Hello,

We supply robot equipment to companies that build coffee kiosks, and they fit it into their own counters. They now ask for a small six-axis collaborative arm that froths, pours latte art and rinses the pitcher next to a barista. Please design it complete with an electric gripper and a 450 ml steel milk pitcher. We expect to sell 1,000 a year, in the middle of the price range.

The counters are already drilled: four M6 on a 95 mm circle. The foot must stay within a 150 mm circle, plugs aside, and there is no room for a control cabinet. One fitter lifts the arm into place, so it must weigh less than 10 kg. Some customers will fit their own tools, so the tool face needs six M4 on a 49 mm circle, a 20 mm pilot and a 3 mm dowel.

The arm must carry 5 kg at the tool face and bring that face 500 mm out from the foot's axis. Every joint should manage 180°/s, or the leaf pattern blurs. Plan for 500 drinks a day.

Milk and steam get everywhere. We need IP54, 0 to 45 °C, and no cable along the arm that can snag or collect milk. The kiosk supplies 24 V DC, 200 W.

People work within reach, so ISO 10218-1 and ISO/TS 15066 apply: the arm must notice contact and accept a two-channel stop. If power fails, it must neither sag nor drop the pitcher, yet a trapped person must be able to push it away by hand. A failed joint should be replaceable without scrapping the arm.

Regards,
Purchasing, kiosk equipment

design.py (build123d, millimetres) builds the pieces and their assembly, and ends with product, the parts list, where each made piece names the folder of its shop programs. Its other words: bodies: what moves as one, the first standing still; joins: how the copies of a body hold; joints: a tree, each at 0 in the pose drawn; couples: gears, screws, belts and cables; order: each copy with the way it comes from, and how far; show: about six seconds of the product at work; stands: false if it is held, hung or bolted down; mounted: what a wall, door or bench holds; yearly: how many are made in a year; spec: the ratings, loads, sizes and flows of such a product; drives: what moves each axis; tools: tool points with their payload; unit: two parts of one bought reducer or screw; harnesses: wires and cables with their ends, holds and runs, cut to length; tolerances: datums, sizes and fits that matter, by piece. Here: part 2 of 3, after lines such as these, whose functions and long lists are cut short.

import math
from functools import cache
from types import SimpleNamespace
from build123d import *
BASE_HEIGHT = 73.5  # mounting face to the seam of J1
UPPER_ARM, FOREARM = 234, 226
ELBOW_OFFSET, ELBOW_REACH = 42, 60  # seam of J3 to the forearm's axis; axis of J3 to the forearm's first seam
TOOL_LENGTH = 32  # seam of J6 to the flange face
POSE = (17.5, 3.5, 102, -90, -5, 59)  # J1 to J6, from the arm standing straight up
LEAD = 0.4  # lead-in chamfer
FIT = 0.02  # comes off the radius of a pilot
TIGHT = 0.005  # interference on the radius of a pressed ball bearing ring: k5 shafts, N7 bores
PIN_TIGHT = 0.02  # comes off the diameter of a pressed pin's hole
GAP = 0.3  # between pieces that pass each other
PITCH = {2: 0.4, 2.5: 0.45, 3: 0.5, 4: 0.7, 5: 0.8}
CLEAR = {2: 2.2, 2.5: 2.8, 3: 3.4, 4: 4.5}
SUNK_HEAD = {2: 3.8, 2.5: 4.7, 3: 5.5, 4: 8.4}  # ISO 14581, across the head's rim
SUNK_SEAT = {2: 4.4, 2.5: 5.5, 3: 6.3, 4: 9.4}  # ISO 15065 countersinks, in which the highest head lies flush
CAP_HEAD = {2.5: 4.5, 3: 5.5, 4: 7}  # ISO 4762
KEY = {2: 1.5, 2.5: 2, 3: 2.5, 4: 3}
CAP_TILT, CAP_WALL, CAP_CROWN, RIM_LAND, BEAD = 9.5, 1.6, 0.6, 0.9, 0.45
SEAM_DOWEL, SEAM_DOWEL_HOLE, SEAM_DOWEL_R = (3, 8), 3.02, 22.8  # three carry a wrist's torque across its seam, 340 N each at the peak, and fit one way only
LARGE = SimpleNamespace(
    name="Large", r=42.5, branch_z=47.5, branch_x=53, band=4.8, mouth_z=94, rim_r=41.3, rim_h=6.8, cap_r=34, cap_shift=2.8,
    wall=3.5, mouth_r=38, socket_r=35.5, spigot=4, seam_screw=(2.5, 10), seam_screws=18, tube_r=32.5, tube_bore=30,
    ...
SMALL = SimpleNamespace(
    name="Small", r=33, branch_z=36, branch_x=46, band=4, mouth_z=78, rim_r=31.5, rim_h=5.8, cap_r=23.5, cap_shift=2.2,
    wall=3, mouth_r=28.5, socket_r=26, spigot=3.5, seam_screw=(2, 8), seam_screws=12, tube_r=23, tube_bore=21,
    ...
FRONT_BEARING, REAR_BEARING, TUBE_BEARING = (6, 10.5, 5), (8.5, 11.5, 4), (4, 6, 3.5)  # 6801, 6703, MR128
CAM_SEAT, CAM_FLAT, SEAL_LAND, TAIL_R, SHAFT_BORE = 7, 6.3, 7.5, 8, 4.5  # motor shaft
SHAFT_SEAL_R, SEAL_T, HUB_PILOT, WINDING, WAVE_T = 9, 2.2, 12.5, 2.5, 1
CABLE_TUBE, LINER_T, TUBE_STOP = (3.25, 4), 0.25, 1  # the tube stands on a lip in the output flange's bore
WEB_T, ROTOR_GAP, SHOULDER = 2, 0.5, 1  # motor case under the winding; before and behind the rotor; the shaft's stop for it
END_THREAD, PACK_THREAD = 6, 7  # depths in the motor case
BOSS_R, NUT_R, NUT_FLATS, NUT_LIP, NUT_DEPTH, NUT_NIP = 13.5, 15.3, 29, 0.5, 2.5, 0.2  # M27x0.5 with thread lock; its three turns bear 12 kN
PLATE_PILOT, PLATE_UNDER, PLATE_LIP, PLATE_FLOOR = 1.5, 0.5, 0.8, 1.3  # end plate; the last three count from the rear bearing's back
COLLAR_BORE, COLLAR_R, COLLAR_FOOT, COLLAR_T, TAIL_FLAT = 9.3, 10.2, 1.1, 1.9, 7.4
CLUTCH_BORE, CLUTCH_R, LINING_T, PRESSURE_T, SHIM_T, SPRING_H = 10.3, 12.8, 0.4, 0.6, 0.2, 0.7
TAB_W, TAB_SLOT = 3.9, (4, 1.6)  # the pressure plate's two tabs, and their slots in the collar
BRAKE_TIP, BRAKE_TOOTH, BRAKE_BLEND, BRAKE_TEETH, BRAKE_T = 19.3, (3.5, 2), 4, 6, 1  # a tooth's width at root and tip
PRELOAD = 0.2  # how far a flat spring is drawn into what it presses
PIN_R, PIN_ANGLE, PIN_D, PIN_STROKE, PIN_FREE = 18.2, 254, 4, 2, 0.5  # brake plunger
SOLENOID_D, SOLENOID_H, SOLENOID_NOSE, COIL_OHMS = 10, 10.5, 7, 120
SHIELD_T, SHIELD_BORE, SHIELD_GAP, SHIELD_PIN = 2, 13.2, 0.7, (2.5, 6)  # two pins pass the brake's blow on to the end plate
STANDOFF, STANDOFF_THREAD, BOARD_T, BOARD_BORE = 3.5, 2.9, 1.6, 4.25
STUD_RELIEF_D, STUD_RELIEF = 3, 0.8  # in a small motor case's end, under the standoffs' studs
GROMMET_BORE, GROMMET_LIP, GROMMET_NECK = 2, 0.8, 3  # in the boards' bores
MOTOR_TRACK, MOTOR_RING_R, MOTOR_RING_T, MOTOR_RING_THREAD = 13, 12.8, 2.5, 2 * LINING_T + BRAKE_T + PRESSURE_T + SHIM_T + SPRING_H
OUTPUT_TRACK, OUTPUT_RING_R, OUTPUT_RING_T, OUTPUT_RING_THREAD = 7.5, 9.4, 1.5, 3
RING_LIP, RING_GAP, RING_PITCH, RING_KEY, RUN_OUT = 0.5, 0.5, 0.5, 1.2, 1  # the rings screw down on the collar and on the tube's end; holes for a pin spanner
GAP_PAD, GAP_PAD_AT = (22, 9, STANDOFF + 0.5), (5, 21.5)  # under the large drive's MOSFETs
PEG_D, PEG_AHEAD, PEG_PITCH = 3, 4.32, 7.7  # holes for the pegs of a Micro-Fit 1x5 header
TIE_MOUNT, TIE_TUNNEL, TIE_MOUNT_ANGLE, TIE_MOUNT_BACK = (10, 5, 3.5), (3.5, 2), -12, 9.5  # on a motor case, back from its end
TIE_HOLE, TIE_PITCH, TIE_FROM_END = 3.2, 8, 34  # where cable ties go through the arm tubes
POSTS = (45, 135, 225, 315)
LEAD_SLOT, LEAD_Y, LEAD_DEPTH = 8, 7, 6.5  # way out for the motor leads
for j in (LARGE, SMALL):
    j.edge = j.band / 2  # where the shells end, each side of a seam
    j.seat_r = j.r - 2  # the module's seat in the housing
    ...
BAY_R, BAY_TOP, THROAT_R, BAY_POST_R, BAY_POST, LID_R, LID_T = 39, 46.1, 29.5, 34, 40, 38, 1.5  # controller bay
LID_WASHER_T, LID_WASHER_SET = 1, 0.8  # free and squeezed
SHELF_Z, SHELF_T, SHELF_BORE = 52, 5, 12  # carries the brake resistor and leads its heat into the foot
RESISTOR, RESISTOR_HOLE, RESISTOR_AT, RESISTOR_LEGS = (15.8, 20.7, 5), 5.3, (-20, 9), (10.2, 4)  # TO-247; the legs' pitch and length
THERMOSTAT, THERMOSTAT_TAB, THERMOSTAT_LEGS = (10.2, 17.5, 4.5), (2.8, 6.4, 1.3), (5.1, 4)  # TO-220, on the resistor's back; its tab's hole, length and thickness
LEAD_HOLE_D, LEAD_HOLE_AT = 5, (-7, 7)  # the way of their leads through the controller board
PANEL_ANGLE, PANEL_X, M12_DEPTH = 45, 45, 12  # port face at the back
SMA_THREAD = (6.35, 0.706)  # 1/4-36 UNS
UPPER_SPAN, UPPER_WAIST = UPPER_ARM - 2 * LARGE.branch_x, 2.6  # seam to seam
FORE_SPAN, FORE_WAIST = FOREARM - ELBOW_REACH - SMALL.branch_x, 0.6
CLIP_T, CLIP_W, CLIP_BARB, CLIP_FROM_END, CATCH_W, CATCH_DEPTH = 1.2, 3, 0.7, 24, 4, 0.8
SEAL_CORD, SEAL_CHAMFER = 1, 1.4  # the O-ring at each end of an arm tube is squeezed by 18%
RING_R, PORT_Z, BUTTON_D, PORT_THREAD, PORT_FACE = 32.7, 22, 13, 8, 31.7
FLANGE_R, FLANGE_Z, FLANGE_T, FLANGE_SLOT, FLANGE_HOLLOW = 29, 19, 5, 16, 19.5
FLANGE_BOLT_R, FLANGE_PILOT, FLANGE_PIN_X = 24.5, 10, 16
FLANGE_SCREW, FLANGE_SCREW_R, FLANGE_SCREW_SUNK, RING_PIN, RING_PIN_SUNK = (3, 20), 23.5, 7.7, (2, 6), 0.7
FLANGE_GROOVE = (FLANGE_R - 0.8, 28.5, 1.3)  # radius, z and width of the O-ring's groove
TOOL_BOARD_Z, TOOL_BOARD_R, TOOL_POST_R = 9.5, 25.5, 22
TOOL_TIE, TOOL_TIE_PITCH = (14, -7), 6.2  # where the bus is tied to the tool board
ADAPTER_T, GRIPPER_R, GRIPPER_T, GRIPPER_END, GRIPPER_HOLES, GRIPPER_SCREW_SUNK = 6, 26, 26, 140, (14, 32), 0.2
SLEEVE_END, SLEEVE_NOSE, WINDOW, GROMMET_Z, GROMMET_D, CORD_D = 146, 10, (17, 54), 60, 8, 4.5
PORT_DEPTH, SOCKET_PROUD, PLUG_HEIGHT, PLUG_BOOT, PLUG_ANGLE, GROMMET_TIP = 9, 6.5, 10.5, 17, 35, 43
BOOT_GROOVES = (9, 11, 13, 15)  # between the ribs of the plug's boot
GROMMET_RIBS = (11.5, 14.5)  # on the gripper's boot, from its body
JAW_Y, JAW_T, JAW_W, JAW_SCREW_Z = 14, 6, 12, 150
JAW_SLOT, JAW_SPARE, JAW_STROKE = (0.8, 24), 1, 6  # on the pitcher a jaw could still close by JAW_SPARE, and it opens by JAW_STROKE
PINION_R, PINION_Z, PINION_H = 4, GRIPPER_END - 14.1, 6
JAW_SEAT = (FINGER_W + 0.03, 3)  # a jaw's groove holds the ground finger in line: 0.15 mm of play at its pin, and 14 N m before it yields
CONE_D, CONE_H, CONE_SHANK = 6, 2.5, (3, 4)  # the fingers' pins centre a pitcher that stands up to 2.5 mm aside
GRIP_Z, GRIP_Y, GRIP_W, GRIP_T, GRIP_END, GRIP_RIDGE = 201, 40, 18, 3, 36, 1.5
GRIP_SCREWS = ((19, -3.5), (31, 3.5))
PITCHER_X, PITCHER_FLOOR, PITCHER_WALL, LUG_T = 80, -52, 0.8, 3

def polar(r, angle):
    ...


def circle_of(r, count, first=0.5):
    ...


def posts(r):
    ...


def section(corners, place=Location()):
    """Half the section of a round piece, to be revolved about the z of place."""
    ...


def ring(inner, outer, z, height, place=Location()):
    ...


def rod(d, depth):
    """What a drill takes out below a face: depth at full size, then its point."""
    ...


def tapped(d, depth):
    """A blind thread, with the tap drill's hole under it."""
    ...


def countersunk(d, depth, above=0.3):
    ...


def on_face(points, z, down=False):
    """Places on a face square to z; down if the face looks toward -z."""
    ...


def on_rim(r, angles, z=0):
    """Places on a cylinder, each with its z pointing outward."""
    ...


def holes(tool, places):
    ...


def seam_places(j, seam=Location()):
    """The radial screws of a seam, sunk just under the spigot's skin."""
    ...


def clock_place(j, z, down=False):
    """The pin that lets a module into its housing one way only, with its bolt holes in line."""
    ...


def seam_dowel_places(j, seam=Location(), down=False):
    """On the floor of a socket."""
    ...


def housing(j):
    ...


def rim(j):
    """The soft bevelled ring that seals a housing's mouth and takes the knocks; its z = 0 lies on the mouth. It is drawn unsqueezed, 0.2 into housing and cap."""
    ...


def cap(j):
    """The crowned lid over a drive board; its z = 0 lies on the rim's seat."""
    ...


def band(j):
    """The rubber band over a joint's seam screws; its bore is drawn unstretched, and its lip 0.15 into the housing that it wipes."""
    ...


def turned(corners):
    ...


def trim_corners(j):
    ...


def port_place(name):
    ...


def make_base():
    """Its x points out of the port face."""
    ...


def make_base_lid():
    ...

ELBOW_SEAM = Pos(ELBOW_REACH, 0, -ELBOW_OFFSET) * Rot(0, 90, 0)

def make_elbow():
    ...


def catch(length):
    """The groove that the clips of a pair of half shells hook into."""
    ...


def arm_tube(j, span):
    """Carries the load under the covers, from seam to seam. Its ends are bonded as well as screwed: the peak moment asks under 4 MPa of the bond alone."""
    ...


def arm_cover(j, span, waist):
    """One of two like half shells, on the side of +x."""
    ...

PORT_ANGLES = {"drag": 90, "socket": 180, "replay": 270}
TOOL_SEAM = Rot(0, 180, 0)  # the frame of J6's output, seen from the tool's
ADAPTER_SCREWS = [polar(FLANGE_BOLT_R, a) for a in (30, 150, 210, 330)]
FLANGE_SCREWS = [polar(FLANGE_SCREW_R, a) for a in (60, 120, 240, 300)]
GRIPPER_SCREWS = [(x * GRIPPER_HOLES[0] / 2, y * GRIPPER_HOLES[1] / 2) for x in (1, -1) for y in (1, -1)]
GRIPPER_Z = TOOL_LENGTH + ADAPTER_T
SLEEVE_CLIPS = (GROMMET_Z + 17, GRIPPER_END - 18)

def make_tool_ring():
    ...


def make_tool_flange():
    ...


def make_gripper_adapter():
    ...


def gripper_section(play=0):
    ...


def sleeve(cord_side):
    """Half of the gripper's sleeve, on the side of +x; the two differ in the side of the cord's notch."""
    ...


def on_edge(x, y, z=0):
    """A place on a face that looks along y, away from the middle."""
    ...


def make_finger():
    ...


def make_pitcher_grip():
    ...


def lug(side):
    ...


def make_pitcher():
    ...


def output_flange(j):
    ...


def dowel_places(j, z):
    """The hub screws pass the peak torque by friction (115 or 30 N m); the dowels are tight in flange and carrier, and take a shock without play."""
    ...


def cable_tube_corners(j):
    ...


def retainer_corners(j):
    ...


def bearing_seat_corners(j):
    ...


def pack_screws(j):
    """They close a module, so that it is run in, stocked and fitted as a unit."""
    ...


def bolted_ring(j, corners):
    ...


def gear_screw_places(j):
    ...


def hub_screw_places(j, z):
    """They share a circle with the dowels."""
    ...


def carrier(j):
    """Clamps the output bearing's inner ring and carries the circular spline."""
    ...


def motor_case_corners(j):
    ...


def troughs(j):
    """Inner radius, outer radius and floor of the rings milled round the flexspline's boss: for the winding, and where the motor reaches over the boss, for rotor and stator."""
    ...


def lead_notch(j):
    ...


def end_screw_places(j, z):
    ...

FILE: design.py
def motor_case(j):
    with BuildPart() as p:
        revolve(section(motor_case_corners(j)), Axis.Z)
        for inner, outer, z in troughs(j):
            revolve(ring(inner, outer, z, j.web_t), Axis.Z, mode=Mode.SUBTRACT)
        holes(rod(CLEAR[2.5], j.ledge_z), on_face(circle_of(j.bolt_r, j.bolts), j.ledge_z))
        holes(tapped(2.5, PACK_THREAD), on_face(pack_screws(j), j.hub_z, down=True))
        holes(rod(j.clock_pin[0] - PIN_TIGHT, j.ledge_z), [clock_place(j, j.ledge_z)])
        holes(rod(j.boss_screw[0], j.web_t), on_face(circle_of(j.boss_screw_r, j.boss_screws), j.web_z, down=True))
        holes(tapped(2, END_THREAD), end_screw_places(j, j.end_z))
        extrude(Pos(0, 0, j.end_z) * lead_notch(j), -LEAD_DEPTH, mode=Mode.SUBTRACT)
        if j.post_r > j.stator[1]:  # the standoffs stand over the wall
            with BuildSketch(Plane.XY.offset(j.end_z)), Locations(*posts(j.post_r)):
                Circle(STUD_RELIEF_D / 2)
            extrude(amount=-STUD_RELIEF, mode=Mode.SUBTRACT)
    return p.part


def shaft_corners(j):
    seat, cam_end, drum_z, drum_end = j.gear_z + 1, j.cam_z + j.cam_t, j.web_z + j.web_t + ROTOR_GAP, j.stack_z + j.stator[2]
    nose, drum, cam, stop = seat - FRONT_BEARING[2], j.drum_r - FIT, CAM_SEAT - FIT, j.drum_r + SHOULDER
    front, rear, inner = FRONT_BEARING[0] + TIGHT, REAR_BEARING[0] + TIGHT, TUBE_BEARING[1] - TIGHT
    return [(SHAFT_BORE, nose), (front, nose, LEAD), (front, seat), (cam, seat, 0.3), (cam, cam_end), (SEAL_LAND, cam_end, 0.2),
            (SEAL_LAND, drum_z), (drum, drum_z, LEAD), (drum, drum_end - SHOULDER), (stop, drum_end - SHOULDER), (stop, drum_end),
            (REAR_BEARING[0] + 1, drum_end), (REAR_BEARING[0] + 1, j.rear_z), (rear, j.rear_z), (rear, j.back_z - NUT_NIP, 0.2), (TAIL_R - FIT, j.back_z - NUT_NIP),
            (TAIL_R - FIT, j.tail_z, 0.3), (inner, j.tail_z, 0.3), (inner, j.tube_bearing_z), (SHAFT_BORE, j.tube_bearing_z)]


def shaft(j):
    with BuildPart() as p:
        revolve(section(shaft_corners(j)), Axis.Z)
        with BuildSketch(Plane.XY.offset(j.cam_z + j.cam_t)), Locations((CAM_FLAT + 2, 0)):  # the flat that drives the wave generator
            Rectangle(4, 12)
        extrude(amount=-j.cam_t - 1, mode=Mode.SUBTRACT)
        with BuildSketch(Plane.XY.offset(j.back_z - NUT_NIP)), Locations((TAIL_FLAT + 2, 0)):  # the flat that keys the brake's collar
            Rectangle(4, 12)
        extrude(amount=j.tail_z - j.rear_z, mode=Mode.SUBTRACT)
    return p.part


COLLAR_TOP = COLLAR_T + MOTOR_RING_THREAD - 0.2


def collar_corners():
    foot = REAR_BEARING[0] + 0.9
    return [(TAIL_FLAT - 0.4, 0), (foot, 0), (foot + 0.6, COLLAR_FOOT), (CLUTCH_R, COLLAR_FOOT), (CLUTCH_R, COLLAR_T), (COLLAR_R, COLLAR_T),
            (COLLAR_R, COLLAR_TOP, 0.2), (COLLAR_BORE, COLLAR_TOP), (COLLAR_BORE, COLLAR_T), (TAIL_FLAT - 0.4, COLLAR_T)]


def collar_hole():
    with BuildSketch() as sketch:
        add(keyed_hole(TAIL_R + FIT, TAIL_FLAT + 0.04))
        fillet(sketch.vertices().group_by(Axis.X)[-1], 3)
    return sketch.sketch


def make_brake_collar():
    """Hub of the brake's slip clutch: it stands on the rear bearing's inner ring, centres the disc and drives the pressure plate."""
    with BuildPart() as p:
        revolve(section(collar_corners()), Axis.Z)
        extrude(collar_hole(), COLLAR_T, both=True, mode=Mode.SUBTRACT)
        with BuildSketch(Plane.XY.offset(COLLAR_TOP)):
            Rectangle(2 * CLUTCH_R, TAB_SLOT[0])
        extrude(amount=-TAB_SLOT[1], mode=Mode.SUBTRACT)
    return p.part


def make_pressure_plate():
    with BuildPart() as p:
        with BuildSketch():
            Circle(CLUTCH_R)
            Circle(CLUTCH_BORE, mode=Mode.SUBTRACT)
            with PolarLocations(COLLAR_BORE + 1, 2):
                Rectangle(2, TAB_W)
        extrude(amount=PRESSURE_T)
    return p.part


def nut_corners(thread_r=BOSS_R):
    bore = REAR_BEARING[1] - 1
    return [(bore, -NUT_LIP), (NUT_R, -NUT_LIP, 0.3), (NUT_R, NUT_DEPTH), (thread_r, NUT_DEPTH), (thread_r, 0), (bore, 0)]


def make_bearing_nut():
    """Screws onto the end plate's boss; z = 0 is the lip's face, which bears on the rear bearing's outer ring."""
    with BuildPart() as p:
        revolve(section(nut_corners()), Axis.Z)
        Box(NUT_FLATS, 3 * NUT_R, 3 * NUT_DEPTH, mode=Mode.INTERSECT)
    return p.part


def end_plate_corners(j):
    seat, pilot, rim_bore, dish = REAR_BEARING[1], j.stator[1] - 0.01, j.post_r - 2.3, CLUTCH_R + 0.5
    boss, under, lip, floor = j.rear_z + NUT_NIP, j.back_z - PLATE_UNDER, j.back_z + PLATE_LIP, j.back_z + PLATE_FLOOR
    return [(seat, boss, 0.3), (BOSS_R, boss, 0.3), (BOSS_R, under), (pilot, under, 0.3), (pilot, j.end_z), (j.barrel_r, j.end_z), (j.barrel_r, j.shield_z, 0.3),
            (rim_bore, j.shield_z), (rim_bore, floor), (dish + 0.5, floor), (dish, lip), (seat - 1, lip), (seat - 1, j.back_z), (seat, j.back_z)]


def shield_pins(j):
    return circle_of(j.post_r + 0.2, 2)


def end_plate(j):
    with BuildPart() as p:
        revolve(section(end_plate_corners(j)), Axis.Z)
        holes(rod(2.5, j.plate_t), on_face(posts(j.post_r), j.shield_z))
        holes(rod(SHIELD_PIN[0] - PIN_TIGHT, j.plate_t), on_face(shield_pins(j), j.shield_z))
        holes(countersunk(2, j.shield_z - j.end_z), end_screw_places(j, j.shield_z - 0.1))
        extrude(Pos(0, 0, j.shield_z) * lead_notch(j), j.rear_z - j.shield_z, mode=Mode.SUBTRACT)
    return p.part


def shield(j):
    """Soft steel between the motor and the encoders; it also carries the brake's solenoid."""
    with BuildPart() as p:
        with BuildSketch():
            Circle(j.barrel_r)
            Circle(SHIELD_BORE, mode=Mode.SUBTRACT)
            add(lead_notch(j), mode=Mode.SUBTRACT)
            with Locations(*posts(j.post_r)):
                Circle(CLEAR[2.5] / 2, mode=Mode.SUBTRACT)
            with Locations(polar(PIN_R, PIN_ANGLE)):
                Circle(SOLENOID_NOSE / 2, mode=Mode.SUBTRACT)
            with Locations(*shield_pins(j)):
                Circle(SHIELD_PIN[0] / 2 + 0.01, mode=Mode.SUBTRACT)
        extrude(amount=SHIELD_T)
    return p.part


def keyed_hole(r, flat):
    with BuildSketch() as sketch:
        Circle(r)
        split(bisect_by=Plane.YZ.offset(flat), keep=Keep.BOTTOM)
    return sketch.sketch


def make_brake_disc():
    (root, tip), foot = BRAKE_TOOTH, CLUTCH_R - 1
    with BuildPart() as p:
        with BuildSketch() as sketch:
            with PolarLocations(0, BRAKE_TEETH):
                Polygon((foot, -root / 2), (BRAKE_TIP, -tip / 2), (BRAKE_TIP, tip / 2), (foot, root / 2), align=None)
            Circle(CLUTCH_R)
            fillet([corner for corner in sketch.vertices() if abs(Vector(corner).length - CLUTCH_R) < 0.01], BRAKE_BLEND)
            Circle(CLUTCH_BORE, mode=Mode.SUBTRACT)
        extrude(amount=BRAKE_T)
    return p.part


def board(r, post_r, flat=None, hole=2.7):
    """A round board with the harness through its middle; a drive board has a flat for the leads and a window for the solenoid."""
    with BuildPart() as p:
        with BuildSketch():
            Circle(r)
            Circle(BOARD_BORE, mode=Mode.SUBTRACT)
            with Locations(*posts(post_r)):
                Circle(hole / 2, mode=Mode.SUBTRACT)
            if flat:
                split(bisect_by=Plane.YZ.offset(flat), keep=Keep.BOTTOM)
                with Locations(polar(PIN_R, PIN_ANGLE)):
                    Circle(SOLENOID_D / 2 + GAP, mode=Mode.SUBTRACT)
        extrude(amount=BOARD_T)
    return p.part


# ================================================================ bought parts
def bearing_ring(size, outer):
    bore, r, width = size
    race = bore + (r - bore) / 3
    return turned([(race + 0.1, 0), (r, 0, 0.2), (r, width, 0.2), (race + 0.1, width)] if outer else [(bore, 0, 0.2), (race - 0.05, 0), (race - 0.05, width), (bore, width, 0.2)])


def roller_ring(j, outer):
    bore, r, width = j.bearing
    race, back, half = (bore + r) / 2 + (0.03 if outer else -0.03), r if outer else bore, width / 3.5
    return turned([(back, 0, 0.3), (race, 0), (race, width / 2 - half), (race + half, width / 2), (race, width / 2 + half), (race, width), (back, width, 0.3)])


def circular_spline(j):
    pilot = j.flex_r + 1
    with BuildPart() as p:
        revolve(section([(j.flex_r + 0.1, 1.2), (pilot, 1.2), (pilot, 0, 0.2), (j.gear_r, 0), (j.gear_r, j.gear_t, 0.3), (j.flex_r + 0.1, j.gear_t)]), Axis.Z)
        revolve(ring(pilot + 0.45, pilot + 1.55, 0, 0.62), Axis.Z, mode=Mode.SUBTRACT)
        holes(rod(j.gear_screw[0], j.gear_t), on_face(circle_of(j.gear_screw_r, j.gear_screws, 0), j.gear_t))
    return p.part


def o_ring(outer, cord):
    with BuildPart() as p:
        Torus(outer - cord / 2, cord / 2)
    return p.part


def flexspline(j):
    end, r = j.flex_length, j.flex_r
    with BuildPart() as p:
        revolve(section([(r - 0.4, 0), (r, 0), (r, end - 1.5, 0.6), (j.boss_r, end - 1.5), (j.boss_r, end, 0.3), (SHAFT_SEAL_R, end), (SHAFT_SEAL_R, end - j.boss_t),
                         (j.boss_r, end - j.boss_t), (j.boss_r, end - 1.9), (r - 0.4, end - 1.9, 0.4)]), Axis.Z)
        holes(rod(CLEAR[j.boss_screw[0]], j.boss_t), on_face(circle_of(j.boss_screw_r, j.boss_screws), end))
    return p.part


def wave_generator(j):
    with BuildPart() as p:
        with BuildSketch():
            Circle(j.flex_r - 0.5)
            add(keyed_hole(CAM_SEAT, CAM_FLAT + 0.03), mode=Mode.SUBTRACT)
        extrude(amount=j.cam_t)
        revolve(section([(CAM_SEAT, 0), (CAM_SEAT, -0.5), (CAM_SEAT + 0.45, -0.5), (CAM_SEAT + 1.5, 0)]), Axis.Z)  # hub against the front bearing
        for z in (0, j.cam_t - 1):  # the flexible bearing's ball track
            revolve(ring(j.flex_r - 4.5, j.flex_r - 1.5, z, 1), Axis.Z, mode=Mode.SUBTRACT)
        revolve(section([(0, j.cam_t - 0.3), (CAM_SEAT, j.cam_t - 0.3), (CAM_SEAT + 0.2, j.cam_t), (0, j.cam_t)]), Axis.Z, mode=Mode.SUBTRACT)
    return p.part


def stator(j):
    bore, r, stack = j.stator
    with BuildPart() as p:
        revolve(section([(bore, 0), (r - FIT, 0, 0.3), (r - FIT, stack), (bore, stack)]), Axis.Z)
        revolve(section([(bore + 1.5, -WINDING, 0.8), (r - 1, -WINDING, 0.8), (r - 1, stack + WINDING), (bore + 1.5, stack + WINDING, 0.8)]), Axis.Z)
        with BuildSketch(), PolarLocations(bore, 12):  # slot mouths
            Rectangle(2.6, 1.5)
        extrude(amount=stack, mode=Mode.SUBTRACT)
    return p.part


def rotor(j):
    r = j.stator[0] - GAP
    with BuildPart() as p:
        with BuildSketch():
            Circle(r)
            Circle(j.drum_r, mode=Mode.SUBTRACT)
            with PolarLocations(r, 14):  # gaps between the magnets
                Rectangle(2.4, 0.8, mode=Mode.SUBTRACT)
        extrude(amount=j.stator[2])
        revolve(ring(0, j.drum_r + SHOULDER + 0.2, j.stator[2] - SHOULDER, SHOULDER), Axis.Z, mode=Mode.SUBTRACT)
        chamfer(p.edges().filter_by(GeomType.CIRCLE).group_by(SortBy.RADIUS)[0], 0.3)
    return p.part


def seal(shaft_r, r):
    return turned([(shaft_r + 0.4, 0), (r, 0, 0.3), (r, SEAL_T), (shaft_r + 0.4, SEAL_T), (shaft_r, SEAL_T - 0.8), (shaft_r, 0.8)])


def liner(j):
    """Keeps the wires off the cable tube; its lip lies on the output's side."""
    r, bore, lip = CABLE_TUBE[0] - FIT, CABLE_TUBE[0] - LINER_T, j.tube_z - 0.8
    return turned([(bore, lip, 0.5), (CABLE_TUBE[1], lip), (CABLE_TUBE[1], j.tube_z), (r, j.tube_z), (r, j.magnet_z), (bore, j.magnet_z)])


def make_board_grommet():
    """Stands in a board's bore; a cable tie round its neck grips the bus."""
    bore, lip, neck, top = GROMMET_BORE, BOARD_BORE + GROMMET_LIP, GROMMET_BORE + GROMMET_LIP, BOARD_T + GROMMET_LIP
    return turned([(bore, -GROMMET_LIP, 1), (lip, -GROMMET_LIP, 0.4), (lip, 0), (BOARD_BORE, 0), (BOARD_BORE, BOARD_T), (lip, BOARD_T), (lip, top, 0.3),
                   (neck, top), (neck, top + GROMMET_NECK), (bore, top + GROMMET_NECK, 0.5)])


def washer(inner, outer, height):
    return turned([(inner, 0), (outer, 0), (outer, height), (inner, height)])


def encoder_ring(corners, key_r, key_z):
    with BuildPart() as p:
        revolve(section(corners), Axis.Z)
        holes(rod(RING_KEY, 1), on_face(circle_of(key_r, 2), key_z))
    return p.part


def make_motor_encoder_ring():
    """Its hub screws onto the motor shaft and clamps the brake's collar; z = 0 is the face that the brake's spring bears on."""
    hub, bore, floor = COLLAR_BORE - 0.2, OUTPUT_RING_R + RING_GAP, MOTOR_RING_T - OUTPUT_RING_T - RING_GAP
    return encoder_ring([(TAIL_R, -MOTOR_RING_THREAD), (hub, -MOTOR_RING_THREAD, 0.2), (hub, -0.3), (hub + 0.3, 0), (MOTOR_RING_R, 0), (MOTOR_RING_R, MOTOR_RING_T),
                         (bore, MOTOR_RING_T), (bore, floor), (TAIL_R, floor)], TAIL_R + 1.1, floor)


def make_output_encoder_ring():
    """Its hub screws onto the cable tube, and its flange carries the magnet out over the motor shaft's end; z = 0 is the magnet's face."""
    bore, r = CABLE_TUBE
    hub, foot = TUBE_BEARING[1] - 0.5, -RING_LIP - OUTPUT_RING_THREAD
    return encoder_ring([(r, foot), (hub, foot), (hub, -OUTPUT_RING_T), (OUTPUT_RING_R, -OUTPUT_RING_T), (OUTPUT_RING_R, 0), (bore, 0), (bore, -RING_LIP), (r, -RING_LIP)], r + 1, 0)


def make_brake_spring():
    return washer(CLUTCH_BORE, CLUTCH_R, SPRING_H + PRELOAD)


def make_gap_pad():
    with BuildPart() as p:
        Box(*GAP_PAD, align=(Align.CENTER, Align.CENTER, Align.MAX))
    return p.part


def make_tie_mount():
    on_base = (Align.CENTER, Align.CENTER, Align.MIN)
    with BuildPart() as p:
        Box(*TIE_MOUNT, align=on_base)
        Box(TIE_TUNNEL[0], TIE_MOUNT[1], TIE_TUNNEL[1], align=on_base, mode=Mode.SUBTRACT)
    return p.part


def make_brake_solenoid():
    pin, r, nose = PIN_D / 2 + 0.05, SOLENOID_D / 2, SOLENOID_NOSE / 2
    return turned([(pin, -SHIELD_T), (nose, -SHIELD_T), (nose, 0), (r, 0), (r, SOLENOID_H, LEAD), (0, SOLENOID_H), (0, 8), (pin + 0.4, 8), (pin + 0.4, 3 - PIN_STROKE), (pin, 3 - PIN_STROKE)])


def make_brake_plunger():
    """Drawn in; without current the solenoid's own spring drives it between the disc's teeth."""
    tip, r = PIN_FREE - SHIELD_GAP - SHIELD_T, PIN_D / 2
    return turned([(0, tip), (r, tip, 0.3), (r, 3), (r + 0.4, 3), (r + 0.4, 8), (0, 8)])


def hexagon(across, z):
    with BuildSketch(Plane.XY.offset(z)) as sketch:
        RegularPolygon(across / 2, 6, major_radius=False)
    return sketch.sketch


@cache
def sunk_screw(d, length):
    head, seat = SUNK_HEAD[d] / 2, SUNK_SEAT[d] / 2
    with BuildPart() as p:
        revolve(section([(0, 0), (head, 0), (head, head - seat), (d / 2, d / 2 - seat), (d / 2, -length, 0.25), (0, -length)]), Axis.Z)
        extrude(hexagon(0.65 * d, 0), -0.4 * d, mode=Mode.SUBTRACT)
    return p.part


@cache
def cap_screw(d, length):
    head = CAP_HEAD[d] / 2
    with BuildPart() as p:
        revolve(section([(0, d), (head, d, 0.2), (head, 0), (d / 2, 0), (d / 2, -length, 0.3), (0, -length)]), Axis.Z)
        extrude(hexagon(KEY[d], d), -0.55 * d, mode=Mode.SUBTRACT)
    return p.part


def make_lid_screw():
    """ISO 7380 M3x8."""
    with BuildPart() as p:
        revolve(section([(0, 1.65), (1.3, 1.65), (2.2, 1.15), (2.85, 0.4), (2.85, 0), (1.5, 0), (1.5, -8, 0.3), (0, -8)]), Axis.Z)
        extrude(hexagon(2, 1.65), -1.1, mode=Mode.SUBTRACT)
    return p.part


def make_blanking_screw():
    """ISO 4026 M4x4; it shuts a thread of the tool flange that goes through."""
    with BuildPart() as p:
        revolve(section([(0, 0), (2, 0, 0.3), (2, -4, 0.7), (0, -4)]), Axis.Z)
        extrude(hexagon(2, 0), -1.5, mode=Mode.SUBTRACT)
    return p.part


def standoff(across, height, stud_d, stud, thread):
    with BuildPart() as p:
        extrude(hexagon(across, 0), height)
        revolve(section([(0, 0), (stud_d / 2, 0), (stud_d / 2, -stud, 0.3), (0, -stud)]), Axis.Z)
        revolve(ring(0, stud_d / 2, height - thread, thread), Axis.Z, mode=Mode.SUBTRACT)
    return p.part


def pin(d, length):
    return turned([(0, 0), (d / 2, 0, 0.3), (d / 2, length, 0.3), (0, length)])


def make_finger_pin():
    """Its z = 0 is the finger's gripping face."""
    d, length = CONE_SHANK
    return turned([(0, -CONE_H), (CONE_D / 2 - CONE_H, -CONE_H), (CONE_D / 2, 0), (d / 2, 0), (d / 2, length, 0.3), (0, length)])


def make_brake_resistor():
    """Its origin is under its screw hole; the legs point to -y."""
    (width, length, height), (pitch, leg) = RESISTOR, RESISTOR_LEGS
    with BuildPart() as p:
        with Locations((0, RESISTOR_HOLE)):
            Box(width, length, height, align=(Align.CENTER, Align.MAX, Align.MIN))
        with Locations((0, RESISTOR_HOLE - length, height / 2)), GridLocations(pitch, 0, 2, 1):
            Box(1.5, leg, 0.8, align=(Align.CENTER, Align.MAX, Align.CENTER))
        Hole(1.8)
    return p.part


def make_thermostat():
    """Its origin is under the hole in its tab; the legs point to -y."""
    (width, length, height), (hole, tab, t), (pitch, leg) = THERMOSTAT, THERMOSTAT_TAB, THERMOSTAT_LEGS
    with BuildPart() as p:
        for y, long, high in ((hole, length, t), (hole - tab, length - tab, height)):
            with Locations((0, y)):
                Box(width, long, high, align=(Align.CENTER, Align.MAX, Align.MIN))
        with Locations((0, hole - length, height / 2)), GridLocations(pitch, 0, 2, 1):
            Box(0.9, leg, 0.5, align=(Align.CENTER, Align.MAX, Align.CENTER))
        Hole(1.8)
    return p.part


def panel_socket(d, depth, nut, proud):
    """Screwed into a wall from outside; z = 0 is the wall's face."""
    with BuildPart() as p:
        revolve(section([(0, -depth), (d / 2, -depth, LEAD), (d / 2, proud, LEAD), (0, proud)]), Axis.Z)
        extrude(hexagon(nut, 0), 2.5)
        revolve(ring(0, d / 2 - 1, 3, proud), Axis.Z, mode=Mode.SUBTRACT)
    return p.part


def make_button():
    r = BUTTON_D / 2
    return turned([(0, -PORT_DEPTH), (PORT_THREAD / 2, -PORT_DEPTH, LEAD), (PORT_THREAD / 2, 0), (r, 0), (r, 1.6, 0.7), (r - 2, 1.6), (r - 2, 1), (r - 2.6, 1), (r - 2.6, 1.8, 0.3), (0, 1.8)])


def make_tool_plug():
    """An angled M8 plug; its cord leaves along x."""
    with BuildPart() as p:
        revolve(section([(PORT_THREAD / 2, 0), (5, 0, 0.3), (5, 5), (5.5, 5), (5.5, PLUG_HEIGHT + 5, 1.5), (0, PLUG_HEIGHT + 5), (0, 4), (PORT_THREAD / 2, 4)]), Axis.Z)
        boot = Pos(0, 0, PLUG_HEIGHT) * Rot(0, 90, 0)
        revolve(section([(0, 0), (4.5, 0), (4.5, 9), (3.2, PLUG_BOOT), (0, PLUG_BOOT)], boot), boot.z_axis)
        for z in BOOT_GROOVES:
            revolve(ring(CORD_D / 2 + 0.5, 5, z, 0.8, boot), boot.z_axis, mode=Mode.SUBTRACT)
    return p.part


def make_gripper_body():
    """The cord's moulded boot stands out through the sleeve, which hooks into the two sensor grooves."""
    length, boot = GRIPPER_END - GRIPPER_Z, on_rim(GRIPPER_R, [270], GROMMET_Z - GRIPPER_Z)[0]
    collar, neck = RING_R - GRIPPER_R + 0.1, GROMMET_D / 2 - 0.2
    with BuildPart() as p:
        extrude(gripper_section(), length)
        holes(catch(SLEEVE_CLIPS[1] - SLEEVE_CLIPS[0] + 3 * CLIP_W), on_rim(GRIPPER_R, (90, 270), sum(SLEEVE_CLIPS) / 2 - GRIPPER_Z))
        revolve(section([(0, -1), (neck, -1), (neck, collar), (8, collar), (8, collar + 1), (3.6, collar + 3), (3, GROMMET_TIP - GRIPPER_R), (0, GROMMET_TIP - GRIPPER_R)], boot), boot.z_axis)
        for z in GROMMET_RIBS:
            revolve(section([(0, z), (4.2, z, 0.3), (4.2, z + 1.2, 0.3), (0, z + 1.2)], boot), boot.z_axis)
        for width, z, depth in ((JAW_W + 0.1, length, 4), (JAW_W + 4.1, length - 3.95, 4.1)):  # a T-slot for each jaw
            with BuildSketch(Plane.XY.offset(z)), GridLocations(0, sum(JAW_SLOT), 1, 2):
                Rectangle(width, JAW_SLOT[1] - JAW_SLOT[0])
            extrude(amount=-depth, mode=Mode.SUBTRACT)
        revolve(ring(0, PINION_R + 0.03, PINION_Z - GRIPPER_Z, PINION_H + 0.1), Axis.Z, mode=Mode.SUBTRACT)
        holes(tapped(3, 7), on_face(GRIPPER_SCREWS, 0, down=True))
    return p.part


def make_gripper_jaw():
    inner, outer = JAW_SLOT[0] + JAW_SPARE, JAW_Y + JAW_T
    with BuildPart() as p:
        for width, y0, y1, z, height in ((JAW_W + 4, inner, JAW_SLOT[1] - JAW_STROKE, -8, 4), (JAW_W, inner, JAW_SLOT[1] - JAW_STROKE, -4, 7.5), (JAW_W, JAW_Y - JAW_SEAT[1], outer, GAP, JAW_SCREW_Z - GRIPPER_END + 6 - GAP)):
            with BuildSketch(Plane.XY.offset(z)), Locations((0, (y0 + y1) / 2)):
                Rectangle(width, y1 - y0)
            extrude(amount=height)
        half, top = JAW_SEAT[0] / 2, JAW_SCREW_Z - GRIPPER_END + 6
        with BuildSketch(Plane.XZ.offset(-JAW_Y)):
            Polygon((-half, 3.5), (half, 3.5), (half, top - LEAD), (half + LEAD, top), (-half - LEAD, top), (-half, top - LEAD), align=None)
        extrude(amount=JAW_SEAT[1], mode=Mode.SUBTRACT)
        holes(countersunk(4, JAW_T), [on_edge(0, JAW_Y + JAW_T, JAW_SCREW_Z - GRIPPER_END)])
    return p.part


# ================================================================ the made pieces that come in two sizes or hands
def make_large_housing():
    return housing(LARGE)


def make_large_cap_rim():
    return rim(LARGE)


def make_large_cap():
    return cap(LARGE)


def make_large_band():
    return band(LARGE)


def make_large_trim_ring():
    return turned(trim_corners(LARGE))


def make_large_output_flange():
    return output_flange(LARGE)


def make_large_cable_tube():
    return turned(cable_tube_corners(LARGE))


def make_large_retainer():
    return bolted_ring(LARGE, retainer_corners(LARGE))


def make_large_gear_case():
    return bolted_ring(LARGE, bearing_seat_corners(LARGE))


def make_large_carrier():
    return carrier(LARGE)


def make_large_motor_case():
    return motor_case(LARGE)


def make_large_motor_shaft():
    return shaft(LARGE)


def make_large_end_plate():
    return end_plate(LARGE)


def make_large_shield():
    return shield(LARGE)


def large_board(*pegged):
    with BuildPart() as p:
        add(board(LARGE.board_r, LARGE.post_r, LARGE.board_flat))
        with Locations(*pegged), Locations((PEG_AHEAD, 0)), GridLocations(0, PEG_PITCH, 1, 2):
            Hole(PEG_D / 2)
    return p.part


def make_large_drive_board():
    return large_board(LARGE.tube_plug, LARGE.branch_plug)


def make_elbow_drive_board():
    return large_board(LARGE.branch_plug)


def make_small_housing():
    return housing(SMALL)

def make_small_cap_rim():
    return rim(SMALL)


def make_small_cap():
    return cap(SMALL)


def make_small_band():
    return band(SMALL)


def make_small_trim_ring():
    return turned(trim_corners(SMALL))


def make_small_output_flange():
    return output_flange(SMALL)


def make_small_cable_tube():
    return turned(cable_tube_corners(SMALL))


def make_small_retainer():
    return bolted_ring(SMALL, retainer_corners(SMALL))


def make_small_gear_case():
    return bolted_ring(SMALL, bearing_seat_corners(SMALL))


def make_small_carrier():
    return carrier(SMALL)


def make_small_motor_case():
    return motor_case(SMALL)


def make_small_motor_shaft():
    return shaft(SMALL)


def make_small_end_plate():
    return end_plate(SMALL)


def make_small_shield():
    return shield(SMALL)


def make_small_drive_board():
    return board(SMALL.board_r, SMALL.post_r, SMALL.board_flat)


def make_tool_joint_drive_board():
    return make_small_drive_board()


def make_upper_arm_tube():
    return arm_tube(LARGE, UPPER_SPAN)


def make_forearm_tube():
    return arm_tube(SMALL, FORE_SPAN)


def make_upper_arm_cover():
    return arm_cover(LARGE, UPPER_SPAN, UPPER_WAIST)


def make_forearm_cover():
    return arm_cover(SMALL, FORE_SPAN, FORE_WAIST)


def make_left_sleeve():
    return sleeve(-1)


def make_right_sleeve():
    return sleeve(1)


def make_upper_lug():
    return lug(1)


def make_lower_lug():
    return lug(-1)


def make_controller_board():
    with BuildPart() as p:
        add(board(BAY_R - 0.5, BAY_POST_R, hole=3.2))
        with Locations(LEAD_HOLE_AT):
            Hole(LEAD_HOLE_D / 2)
    return p.part


def make_tool_board():
    with BuildPart() as p:
        add(board(TOOL_BOARD_R, TOOL_POST_R))
        with Locations(TOOL_TIE), GridLocations(TOOL_TIE_PITCH, 0, 2, 1):
            Hole(TIE_HOLE / 2)
        with BuildSketch():  # the flange's screws pass its edge
            for x, y in FLANGE_SCREWS:
                SlotCenterPoint((1.1 * x, 1.1 * y), (x, y), FLANGE_SCREW[0] + 1)
        extrude(amount=BOARD_T, mode=Mode.SUBTRACT)
    return p.part


# ================================================================ where everything stands
def turn(angle):
    return Rot(0, 0, angle)


def link_frames():
    """For each joint, the frame of its housing and the frame of its output; the two share their z."""
    out1 = Pos(0, 0, BASE_HEIGHT) * turn(PANEL_ANGLE)
    case1 = Pos(0, 0, BASE_HEIGHT) * turn(180 + POSE[0])
    out2 = case1 * LARGE.branch
    case2 = out2 * turn(180 + POSE[1])
    case3 = case2 * Pos(UPPER_ARM, 0, 0) * turn(180)
    out3 = case3 * turn(180 + POSE[2])
    case4 = out3 * Pos(FOREARM, 0, SMALL.branch_z - ELBOW_OFFSET) * Rot(0, 180, 0)
    out4 = case4 * turn(180 + POSE[3])
    case5 = out4 * SMALL.branch.inverse()
    out5 = case5 * turn(180 + POSE[4])
    case6 = out5 * SMALL.branch.inverse()
    out6 = case6 * turn(POSE[5] - 90)
    return (case1, case2, case3, case4, case5, case6), (out1, out2, out3, out4, out5, out6)


CASE, OUT = link_frames()
SIZE = (LARGE, LARGE, LARGE, SMALL, SMALL, SMALL)
BASE = turn(PANEL_ANGLE)
UPPER, FORE = CASE[1] * LARGE.branch, OUT[2] * ELBOW_SEAM  # where the arm tubes begin
FIXED_LARGE, FIXED_SMALL = (UPPER, CASE[2] * LARGE.branch), (FORE, CASE[3] * SMALL.branch)  # the seams that don't turn
TIED = (0, 4, 5)  # the housings whose branch leads straight into another joint
TOOL = OUT[5] * TOOL_SEAM
SIDES = (TOOL, TOOL * turn(180))  # the upper and the lower jaw
HELD = TOOL * Pos(0, 0, GRIP_Z)
BAY, TOOL_BOARD = BASE * Pos(0, 0, BAY_TOP) * Rot(180, 0, 0), TOOL * Pos(0, 0, TOOL_BOARD_Z)


def cap_place(j):
    return j.mouth * Pos(j.cap_shift, 0, j.rim_h - CAP_WALL)


def up(z):
    return Pos(0, 0, z)


def bolt_places(j):
    return on_face(circle_of(j.bolt_r, j.bolts), j.bearing_z - j.retainer_t, down=True)


def pack_screw_places(j):
    return on_face(pack_screws(j), j.bearing_z - j.retainer_t, down=True)


def boss_screw_places(j):
    return on_face(circle_of(j.boss_screw_r, j.boss_screws), j.web_z - j.boss_t, down=True)


def solenoid_place(j):
    return Pos(*polar(PIN_R, PIN_ANGLE), j.shield_z + SHIELD_T)


def tie_mount_place(k):
    j = SIZE[k]
    return CASE[k] * on_rim(j.barrel_r, [TIE_MOUNT_ANGLE], j.end_z - TIE_MOUNT_BACK)[0]


def tool_port(name):
    return on_rim(PORT_FACE, [PORT_ANGLES[name]], PORT_Z)[0]


PLUG = TOOL * tool_port("socket") * up(2.5) * turn(180 - PLUG_ANGLE)
ON_RESISTOR = BASE * Pos(*RESISTOR_AT, SHELF_Z + SHELF_T + RESISTOR[2])
LID_Z = BAY_TOP - BOARD_T - BAY_POST - LID_T


def copies(piece, frames, *places):
    return [frame * place * piece for frame in frames for place in places or [Location()]]


def in_each_joint(piece, frames, places):
    return [frame * place * piece for frame, j in zip(frames, SIZE) for place in places(j)]


if __name__ == "__main__":
    m12_socket, button = panel_socket(12, M12_DEPTH, 14, 9), make_button()
    assembly = Compound(children=[
        BASE * make_base(),  # Base-1
        BAY * make_controller_board(),  # Controller board-1
        *copies(standoff(5.5, BAY_POST, 3, 6, 7), [BASE], *on_face(posts(BAY_POST_R), BAY_TOP - BOARD_T, down=True)),  # Base standoff
        BASE * Pos(*RESISTOR_AT, SHELF_Z + SHELF_T) * make_brake_resistor(),  # Brake resistor-1
        ON_RESISTOR * make_thermostat(),  # Thermostat-1
        ON_RESISTOR * up(THERMOSTAT_TAB[2]) * cap_screw(3, 12),  # Resistor screw-1
        BASE * up(LID_Z) * make_base_lid(),  # Base lid-1
        BASE * up(LID_Z) * washer(LID_R, BAY_R + 0.2, LID_T),  # Lid seal-1
        *copies(washer(1.5, 3.5, LID_WASHER_T), [BASE], *on_face(posts(BAY_POST_R), LID_Z - LID_WASHER_SET)),  # Lid washer
        *copies(make_lid_screw(), [BASE], *on_face(posts(BAY_POST_R), LID_Z - LID_WASHER_SET, down=True)),  # Lid screw
        BASE * port_place("power") * m12_socket,  # Power inlet-1
        BASE * port_place("lan") * m12_socket,  # Ethernet socket-1
        BASE * port_place("io") * m12_socket,  # IO socket-1
        BASE * port_place("switch") * button,  # Power switch-1
        BASE * port_place("aerial") * panel_socket(SMA_THREAD[0], PORT_DEPTH, 8, 9),  # Aerial socket-1
        *copies(make_large_housing(), CASE[:3]),  # Large housing
        *copies(make_large_cap_rim(), CASE[:3], LARGE.mouth),  # Large cap rim
        *copies(make_large_cap(), CASE[:3], cap_place(LARGE)),  # Large cap
        *copies(make_large_band(), OUT[:3]),  # Large band
        *copies(make_large_output_flange(), OUT[:3]),  # Large output flange
        *copies(make_large_cable_tube(), OUT[:3]),  # Large cable tube
        *copies(liner(LARGE), OUT[:3]),  # Large liner
        *copies(make_large_retainer(), CASE[:3]),  # Large retainer
        *copies(seal(LARGE.land_r, LARGE.lip_r), CASE[:3], up(LARGE.bearing_z - SEAL_T - 0.2)),  # Large output seal
        *copies(roller_ring(LARGE, False), OUT[:3], up(LARGE.bearing_z)),  # Large output bearing inner
        *copies(roller_ring(LARGE, True), CASE[:3], up(LARGE.bearing_z)),  # Large output bearing outer
        *copies(make_large_gear_case(), CASE[:3]),  # Large gear case
        *copies(make_large_carrier(), OUT[:3]),  # Large carrier
        *copies(pin(*LARGE.dowel), OUT[:3], *dowel_places(LARGE, LARGE.hub_z - LARGE.dowel[1] / 2)),  # Large dowel
        *copies(o_ring(LARGE.flex_r + 2.4, 0.8), OUT[:3], up(LARGE.gear_z + 0.31)),  # Large O-ring
        *copies(circular_spline(LARGE), OUT[:3], up(LARGE.gear_z)),  # Large circular spline
        *copies(flexspline(LARGE), CASE[:3], up(LARGE.cam_z)),  # Large flexspline
        *copies(wave_generator(LARGE), CASE[:3], up(LARGE.cam_z)),  # Large wave generator
        *copies(make_large_motor_case(), CASE[:3]),  # Large motor case
        *copies(stator(LARGE), CASE[:3], up(LARGE.stack_z)),  # Large stator
        *copies(rotor(LARGE), CASE[:3], up(LARGE.stack_z)),  # Large rotor
        *copies(make_large_motor_shaft(), CASE[:3]),  # Large motor shaft
        *copies(make_large_end_plate(), CASE[:3]),  # Large end plate
        *copies(make_large_shield(), CASE[:3], up(LARGE.shield_z)),  # Large shield
        *copies(make_brake_spring(), CASE[:3], up(LARGE.ring_z - SPRING_H)),  # Large brake spring
        *copies(standoff(4, STANDOFF, 2.5, 5, STANDOFF_THREAD), CASE[:3], *on_face(posts(LARGE.post_r), LARGE.shield_z + SHIELD_T)),  # Large standoff
        *copies(make_gap_pad(), CASE[:3], Pos(*GAP_PAD_AT, LARGE.board_z)),  # Gap pad
        *copies(make_large_drive_board(), CASE[:2], up(LARGE.board_z)),  # Large drive board
        CASE[2] * up(LARGE.board_z) * make_elbow_drive_board(),  # Elbow drive board-1
        *copies(cap_screw(2.5, LARGE.bolt_length), CASE[:3], *bolt_places(LARGE)),  # Large module screw
        *copies(cap_screw(*LARGE.pack_screw), CASE[:3], *pack_screw_places(LARGE)),  # Large pack screw
        *copies(pin(*LARGE.clock_pin), CASE[:3], clock_place(LARGE, LARGE.hub_z)),  # Large clocking pin
        *copies(sunk_screw(*LARGE.hub_screw), OUT[:3], *hub_screw_places(LARGE, LARGE.gear_z + 1)),  # Large hub screw
        *copies(sunk_screw(*LARGE.gear_screw), OUT[:3], *gear_screw_places(LARGE)),  # Large spline screw
        *copies(cap_screw(*LARGE.boss_screw), CASE[:3], *boss_screw_places(LARGE)),  # Large cup screw
        *copies(sunk_screw(*LARGE.seam_screw), OUT[:3], *seam_places(LARGE)),  # Large seam screw
        *copies(make_large_trim_ring(), FIXED_LARGE),  # Large trim ring
        *copies(o_ring(LARGE.socket_r, SEAL_CORD), FIXED_LARGE, up(0.4 - LARGE.spigot)),  # Large arm seal
        *copies(sunk_screw(*LARGE.seam_screw), FIXED_LARGE, *seam_places(LARGE)),  # Large arm screw
        *copies(make_small_housing(), CASE[3:]),  # Small housing
        *copies(make_small_cap_rim(), CASE[3:], SMALL.mouth),  # Small cap rim
        *copies(make_small_cap(), CASE[3:], cap_place(SMALL)),  # Small cap
        *copies(make_small_band(), OUT[3:]),  # Small band
        *copies(make_small_output_flange(), OUT[3:]),  # Small output flange
        *copies(make_small_cable_tube(), OUT[3:]),  # Small cable tube
        *copies(liner(SMALL), OUT[3:]),  # Small liner
        *copies(make_small_retainer(), CASE[3:]),  # Small retainer
        *copies(seal(SMALL.land_r, SMALL.lip_r), CASE[3:], up(SMALL.bearing_z - SEAL_T - 0.2)),  # Small output seal
        *copies(roller_ring(SMALL, False), OUT[3:], up(SMALL.bearing_z)),  # Small output bearing inner
        *copies(roller_ring(SMALL, True), CASE[3:], up(SMALL.bearing_z)),  # Small output bearing outer
        *copies(make_small_gear_case(), CASE[3:]),  # Small gear case
        *copies(make_small_carrier(), OUT[3:]),  # Small carrier
        *copies(pin(*SMALL.dowel), OUT[3:], *dowel_places(SMALL, SMALL.hub_z - SMALL.dowel[1] / 2)),  # Small dowel
        *copies(pin(*SEAM_DOWEL), OUT[3:], *seam_dowel_places(SMALL, up(-SEAM_DOWEL[1] / 2))),  # Seam dowel
        *copies(o_ring(SMALL.flex_r + 2.4, 0.8), OUT[3:], up(SMALL.gear_z + 0.31)),  # Small O-ring
        *copies(circular_spline(SMALL), OUT[3:], up(SMALL.gear_z)),  # Small circular spline
        *copies(flexspline(SMALL), CASE[3:], up(SMALL.cam_z)),  # Small flexspline
        *copies(wave_generator(SMALL), CASE[3:], up(SMALL.cam_z)),  # Small wave generator
        *copies(make_small_motor_case(), CASE[3:]),  # Small motor case
        *copies(stator(SMALL), CASE[3:], up(SMALL.stack_z)),  # Small stator
        *copies(rotor(SMALL), CASE[3:], up(SMALL.stack_z)),  # Small rotor
        *copies(make_small_motor_shaft(), CASE[3:]),  # Small motor shaft
        *copies(make_small_end_plate(), CASE[3:]),  # Small end plate
        *copies(make_small_shield(), CASE[3:], up(SMALL.shield_z)),  # Small shield
        *copies(make_brake_spring(), CASE[3:], up(SMALL.ring_z - SPRING_H)),  # Small brake spring
        *copies(standoff(4, STANDOFF, 2.5, 5, STANDOFF_THREAD), CASE[3:], *on_face(posts(SMALL.post_r), SMALL.shield_z + SHIELD_T)),  # Small standoff
        *copies(make_small_drive_board(), CASE[3:5], up(SMALL.board_z)),  # Small drive board
        CASE[5] * up(SMALL.board_z) * make_tool_joint_drive_board(),  # Tool joint drive board-1
        *copies(cap_screw(2.5, SMALL.bolt_length), CASE[3:], *bolt_places(SMALL)),  # Small module screw
        *copies(cap_screw(*SMALL.pack_screw), CASE[3:], *pack_screw_places(SMALL)),  # Small pack screw
        *copies(pin(*SMALL.clock_pin), CASE[3:], clock_place(SMALL, SMALL.hub_z)),  # Small clocking pin
        *copies(sunk_screw(*SMALL.hub_screw), OUT[3:], *hub_screw_places(SMALL, SMALL.gear_z + 1)),  # Small hub screw
        *copies(sunk_screw(*SMALL.gear_screw), OUT[3:], *gear_screw_places(SMALL)),  # Small spline screw
        *copies(cap_screw(*SMALL.boss_screw), CASE[3:], *boss_screw_places(SMALL)),  # Small cup screw
        *copies(sunk_screw(*SMALL.seam_screw), OUT[3:], *seam_places(SMALL)),  # Small seam screw
        *copies(make_small_trim_ring(), FIXED_SMALL),  # Small trim ring
        *copies(o_ring(SMALL.socket_r, SEAL_CORD), FIXED_SMALL, up(0.4 - SMALL.spigot)),  # Small arm seal
        *copies(sunk_screw(*SMALL.seam_screw), FIXED_SMALL, *seam_places(SMALL)),  # Small arm screw
        *in_each_joint(bearing_ring(FRONT_BEARING, False), CASE, lambda j: [up(j.gear_z + 1 - FRONT_BEARING[2])]),  # Front bearing inner
        *in_each_joint(bearing_ring(FRONT_BEARING, True), OUT, lambda j: [up(j.gear_z + 1 - FRONT_BEARING[2])]),  # Front bearing outer
        *in_each_joint(bearing_ring(REAR_BEARING, False), CASE, lambda j: [up(j.rear_z)]),  # Rear bearing inner
        *in_each_joint(bearing_ring(REAR_BEARING, True), CASE, lambda j: [up(j.rear_z)]),  # Rear bearing outer
        *in_each_joint(bearing_ring(TUBE_BEARING, False), OUT, lambda j: [up(j.tube_bearing_z)]),  # Tube bearing inner
        *in_each_joint(bearing_ring(TUBE_BEARING, True), CASE, lambda j: [up(j.tube_bearing_z)]),  # Tube bearing outer
        *in_each_joint(washer(8.9, 10.4, WAVE_T + PRELOAD), OUT, lambda j: [up(j.gear_z + 1 - FRONT_BEARING[2] - WAVE_T - PRELOAD)]),  # Wave washer
        *in_each_joint(seal(SEAL_LAND, SHAFT_SEAL_R), CASE, lambda j: [up(j.web_z + j.web_t - SEAL_T)]),  # Shaft seal
        *in_each_joint(make_brake_disc(), CASE, lambda j: [up(j.disc_z)]),  # Brake disc
        *in_each_joint(make_bearing_nut(), CASE, lambda j: [up(j.rear_z)]),  # Bearing nut
        *in_each_joint(make_brake_collar(), CASE, lambda j: [up(j.back_z)]),  # Brake collar
        *in_each_joint(washer(CLUTCH_BORE, CLUTCH_R, LINING_T), CASE, lambda j: [up(j.disc_z - LINING_T), up(j.disc_z + BRAKE_T)]),  # Friction lining
        *in_each_joint(make_pressure_plate(), CASE, lambda j: [up(j.pressure_z)]),  # Pressure plate
        *in_each_joint(washer(CLUTCH_BORE, CLUTCH_R, SHIM_T), CASE, lambda j: [up(j.pressure_z + PRESSURE_T)]),  # Brake shim
        *in_each_joint(pin(*SHIELD_PIN), CASE, lambda j: on_face(shield_pins(j), j.end_z + GAP)),  # Shield pin
        *in_each_joint(sunk_screw(2, 8), CASE, lambda j: end_screw_places(j, j.shield_z - 0.1)),  # End screw
        *in_each_joint(make_brake_solenoid(), CASE, lambda j: [solenoid_place(j)]),  # Brake solenoid
        *in_each_joint(make_brake_plunger(), CASE, lambda j: [solenoid_place(j)]),  # Brake plunger
        *in_each_joint(make_motor_encoder_ring(), CASE, lambda j: [up(j.ring_z)]),  # Motor encoder ring
        *in_each_joint(make_output_encoder_ring(), OUT, lambda j: [up(j.magnet_z)]),  # Output encoder ring
        *copies(make_board_grommet(), [*[frame * up(j.board_z) for frame, j in zip(CASE, SIZE)], BAY]),  # Board grommet
        *in_each_joint(cap_screw(2.5, 4), CASE, lambda j: on_face(posts(j.post_r), j.board_z + BOARD_T)),  # Board screw
        *copies(make_tie_mount(), [tie_mount_place(k) for k in TIED]),  # Tie mount
        UPPER * make_upper_arm_tube(),  # Upper arm tube-1
        *copies(make_upper_arm_cover(), [UPPER], turn(90), turn(270)),  # Upper arm cover
        OUT[2] * make_elbow(),  # Elbow-1
        FORE * make_forearm_tube(),  # Forearm tube-1
        *copies(make_forearm_cover(), [FORE], turn(90), turn(270)),  # Forearm cover
        TOOL * make_tool_ring(),  # Tool ring-1
        TOOL_BOARD * make_tool_board(),  # Tool board-1
        *copies(cap_screw(2.5, 6), [TOOL], *on_face(posts(TOOL_POST_R), TOOL_BOARD_Z + BOARD_T)),  # Tool board screw
        *copies(button, [TOOL], tool_port("drag"), tool_port("replay")),  # Teach button
        TOOL * tool_port("socket") * panel_socket(PORT_THREAD, PORT_DEPTH, 10, SOCKET_PROUD),  # Tool socket-1
        TOOL * make_tool_flange(),  # Tool flange-1
        TOOL * up(FLANGE_GROOVE[1] + FLANGE_GROOVE[2] / 2) * o_ring(FLANGE_R, SEAL_CORD),  # Flange seal-1
        *copies(make_blanking_screw(), SIDES, Pos(0, FLANGE_BOLT_R, TOOL_LENGTH - 0.5)),  # Blanking screw
        *copies(cap_screw(*FLANGE_SCREW), [TOOL], *on_face(FLANGE_SCREWS, TOOL_LENGTH - FLANGE_SCREW_SUNK)),  # Flange screw
        *copies(pin(*RING_PIN), [TOOL], *on_rim(RING_R - RING_PIN_SUNK - RING_PIN[1], POSTS, PORT_Z)),  # Ring pin
        TOOL * Pos(FLANGE_PIN_X, 0, TOOL_LENGTH - FLANGE_T) * pin(3, 8),  # Flange pin-1
        TOOL * up(TOOL_LENGTH) * make_gripper_adapter(),  # Gripper adapter-1
        *copies(cap_screw(4, 12), [TOOL], *on_face(ADAPTER_SCREWS, GRIPPER_Z)),  # Adapter screw
        TOOL * up(GRIPPER_Z) * make_gripper_body(),  # Gripper body-1
        *copies(sunk_screw(3, 12), [TOOL], *on_face(GRIPPER_SCREWS, TOOL_LENGTH + GRIPPER_SCREW_SUNK, down=True)),  # Gripper screw
        TOOL * up(PINION_Z) * pin(2 * PINION_R, PINION_H),  # Gripper pinion-1
        *copies(make_gripper_jaw(), SIDES, up(GRIPPER_END)),  # Gripper jaw
        *copies(make_finger(), SIDES, Rot(0, -90, 0)),  # Finger
        *copies(sunk_screw(4, 12), SIDES, on_edge(0, JAW_Y + JAW_T, JAW_SCREW_Z)),  # Finger screw
        *copies(make_finger_pin(), SIDES, on_edge(0, GRIP_Y, GRIP_Z)),  # Finger pin
        SIDES[0] * make_left_sleeve(),  # Left sleeve-1
        SIDES[1] * make_right_sleeve(),  # Right sleeve-1
        PLUG * make_tool_plug(),  # Tool plug-1
        HELD * make_pitcher_grip(),  # Pitcher grip-1
        HELD * Pos(0, GRIP_Y - GRIP_T, 0) * Rot(90, 0, 0) * make_upper_lug(),  # Upper lug-1
        HELD * Pos(0, GRIP_T + LUG_T - GRIP_Y, 0) * Rot(90, 0, 0) * make_lower_lug(),  # Lower lug-1
        *copies(sunk_screw(3, 6), [HELD], *[on_edge(x, side * GRIP_Y, z) for side in (1, -1) for x, z in GRIP_SCREWS]),  # Lug screw
        HELD * Pos(PITCHER_X, PITCHER_FLOOR, 0) * Rot(-90, 0, 0) * make_pitcher(),  # Pitcher-1
    ])


# ================================================================ the product
ALUMINIUM, HARD_ALUMINIUM, CAST, STAINLESS = "aluminium 6061-T6", "aluminium 7075-T6", "aluminium A356", "stainless steel 304"
WHITE_PAINT, WHITE_PLASTIC, GREY = "#f3f4f6 paint", "#f3f4f6 plastic", "#8b9193 plastic"
LINKS = ("base", "shoulder", "upper arm", "forearm", "wrist 1", "wrist 2", "tool")
AXES = ("J1", "J2", "J3", "J4", "J5", "J6")


def point(frame, x=0, y=0, z=0):
    return [round(v, 4) for v in (frame * Pos(x, y, z)).position]


def way(frame, x=0, y=0, z=0):
    return [round(v, 7) for v in (frame * Pos(x, y, z)).position - frame.position]


def made(name, material, finish="aluminium", **more):
    return {name: {"folder": name.lower().replace(" ", "_"), "material": material, "finish": finish, **more}}


def bought(name, what, material, finish, grams, **more):
    return {name: {"bought": what, "material": material, "finish": finish, "grams": grams, **more}}


def thread(male, d, start, end, xy=(0, 0), pitch=None):
    return {"male": male, "d": d, "pitch": pitch or PITCH[d], "from": [*xy, start], "to": [*xy, end]}


def sunk(name, d, length, stainless=False):
    grade, material, finish = ("A4-70 stainless", "stainless steel 316", "stainless steel") if stainless else ("10.9", "steel", "steel")
    return bought(name, f"countersunk screw ISO 14581 M{d}x{length} {grade}, thread lock", material, finish, round(0.0068 * d * d * length, 2), threads=[thread(True, d, (d - SUNK_SEAT[d]) / 2, -length)])


def port(name, what, d, pitch, depth, grams, finish="nickel", more=()):
    return bought(name, what, "brass", finish, grams, threads=[thread(True, d, 0, -depth, pitch=pitch), *more])
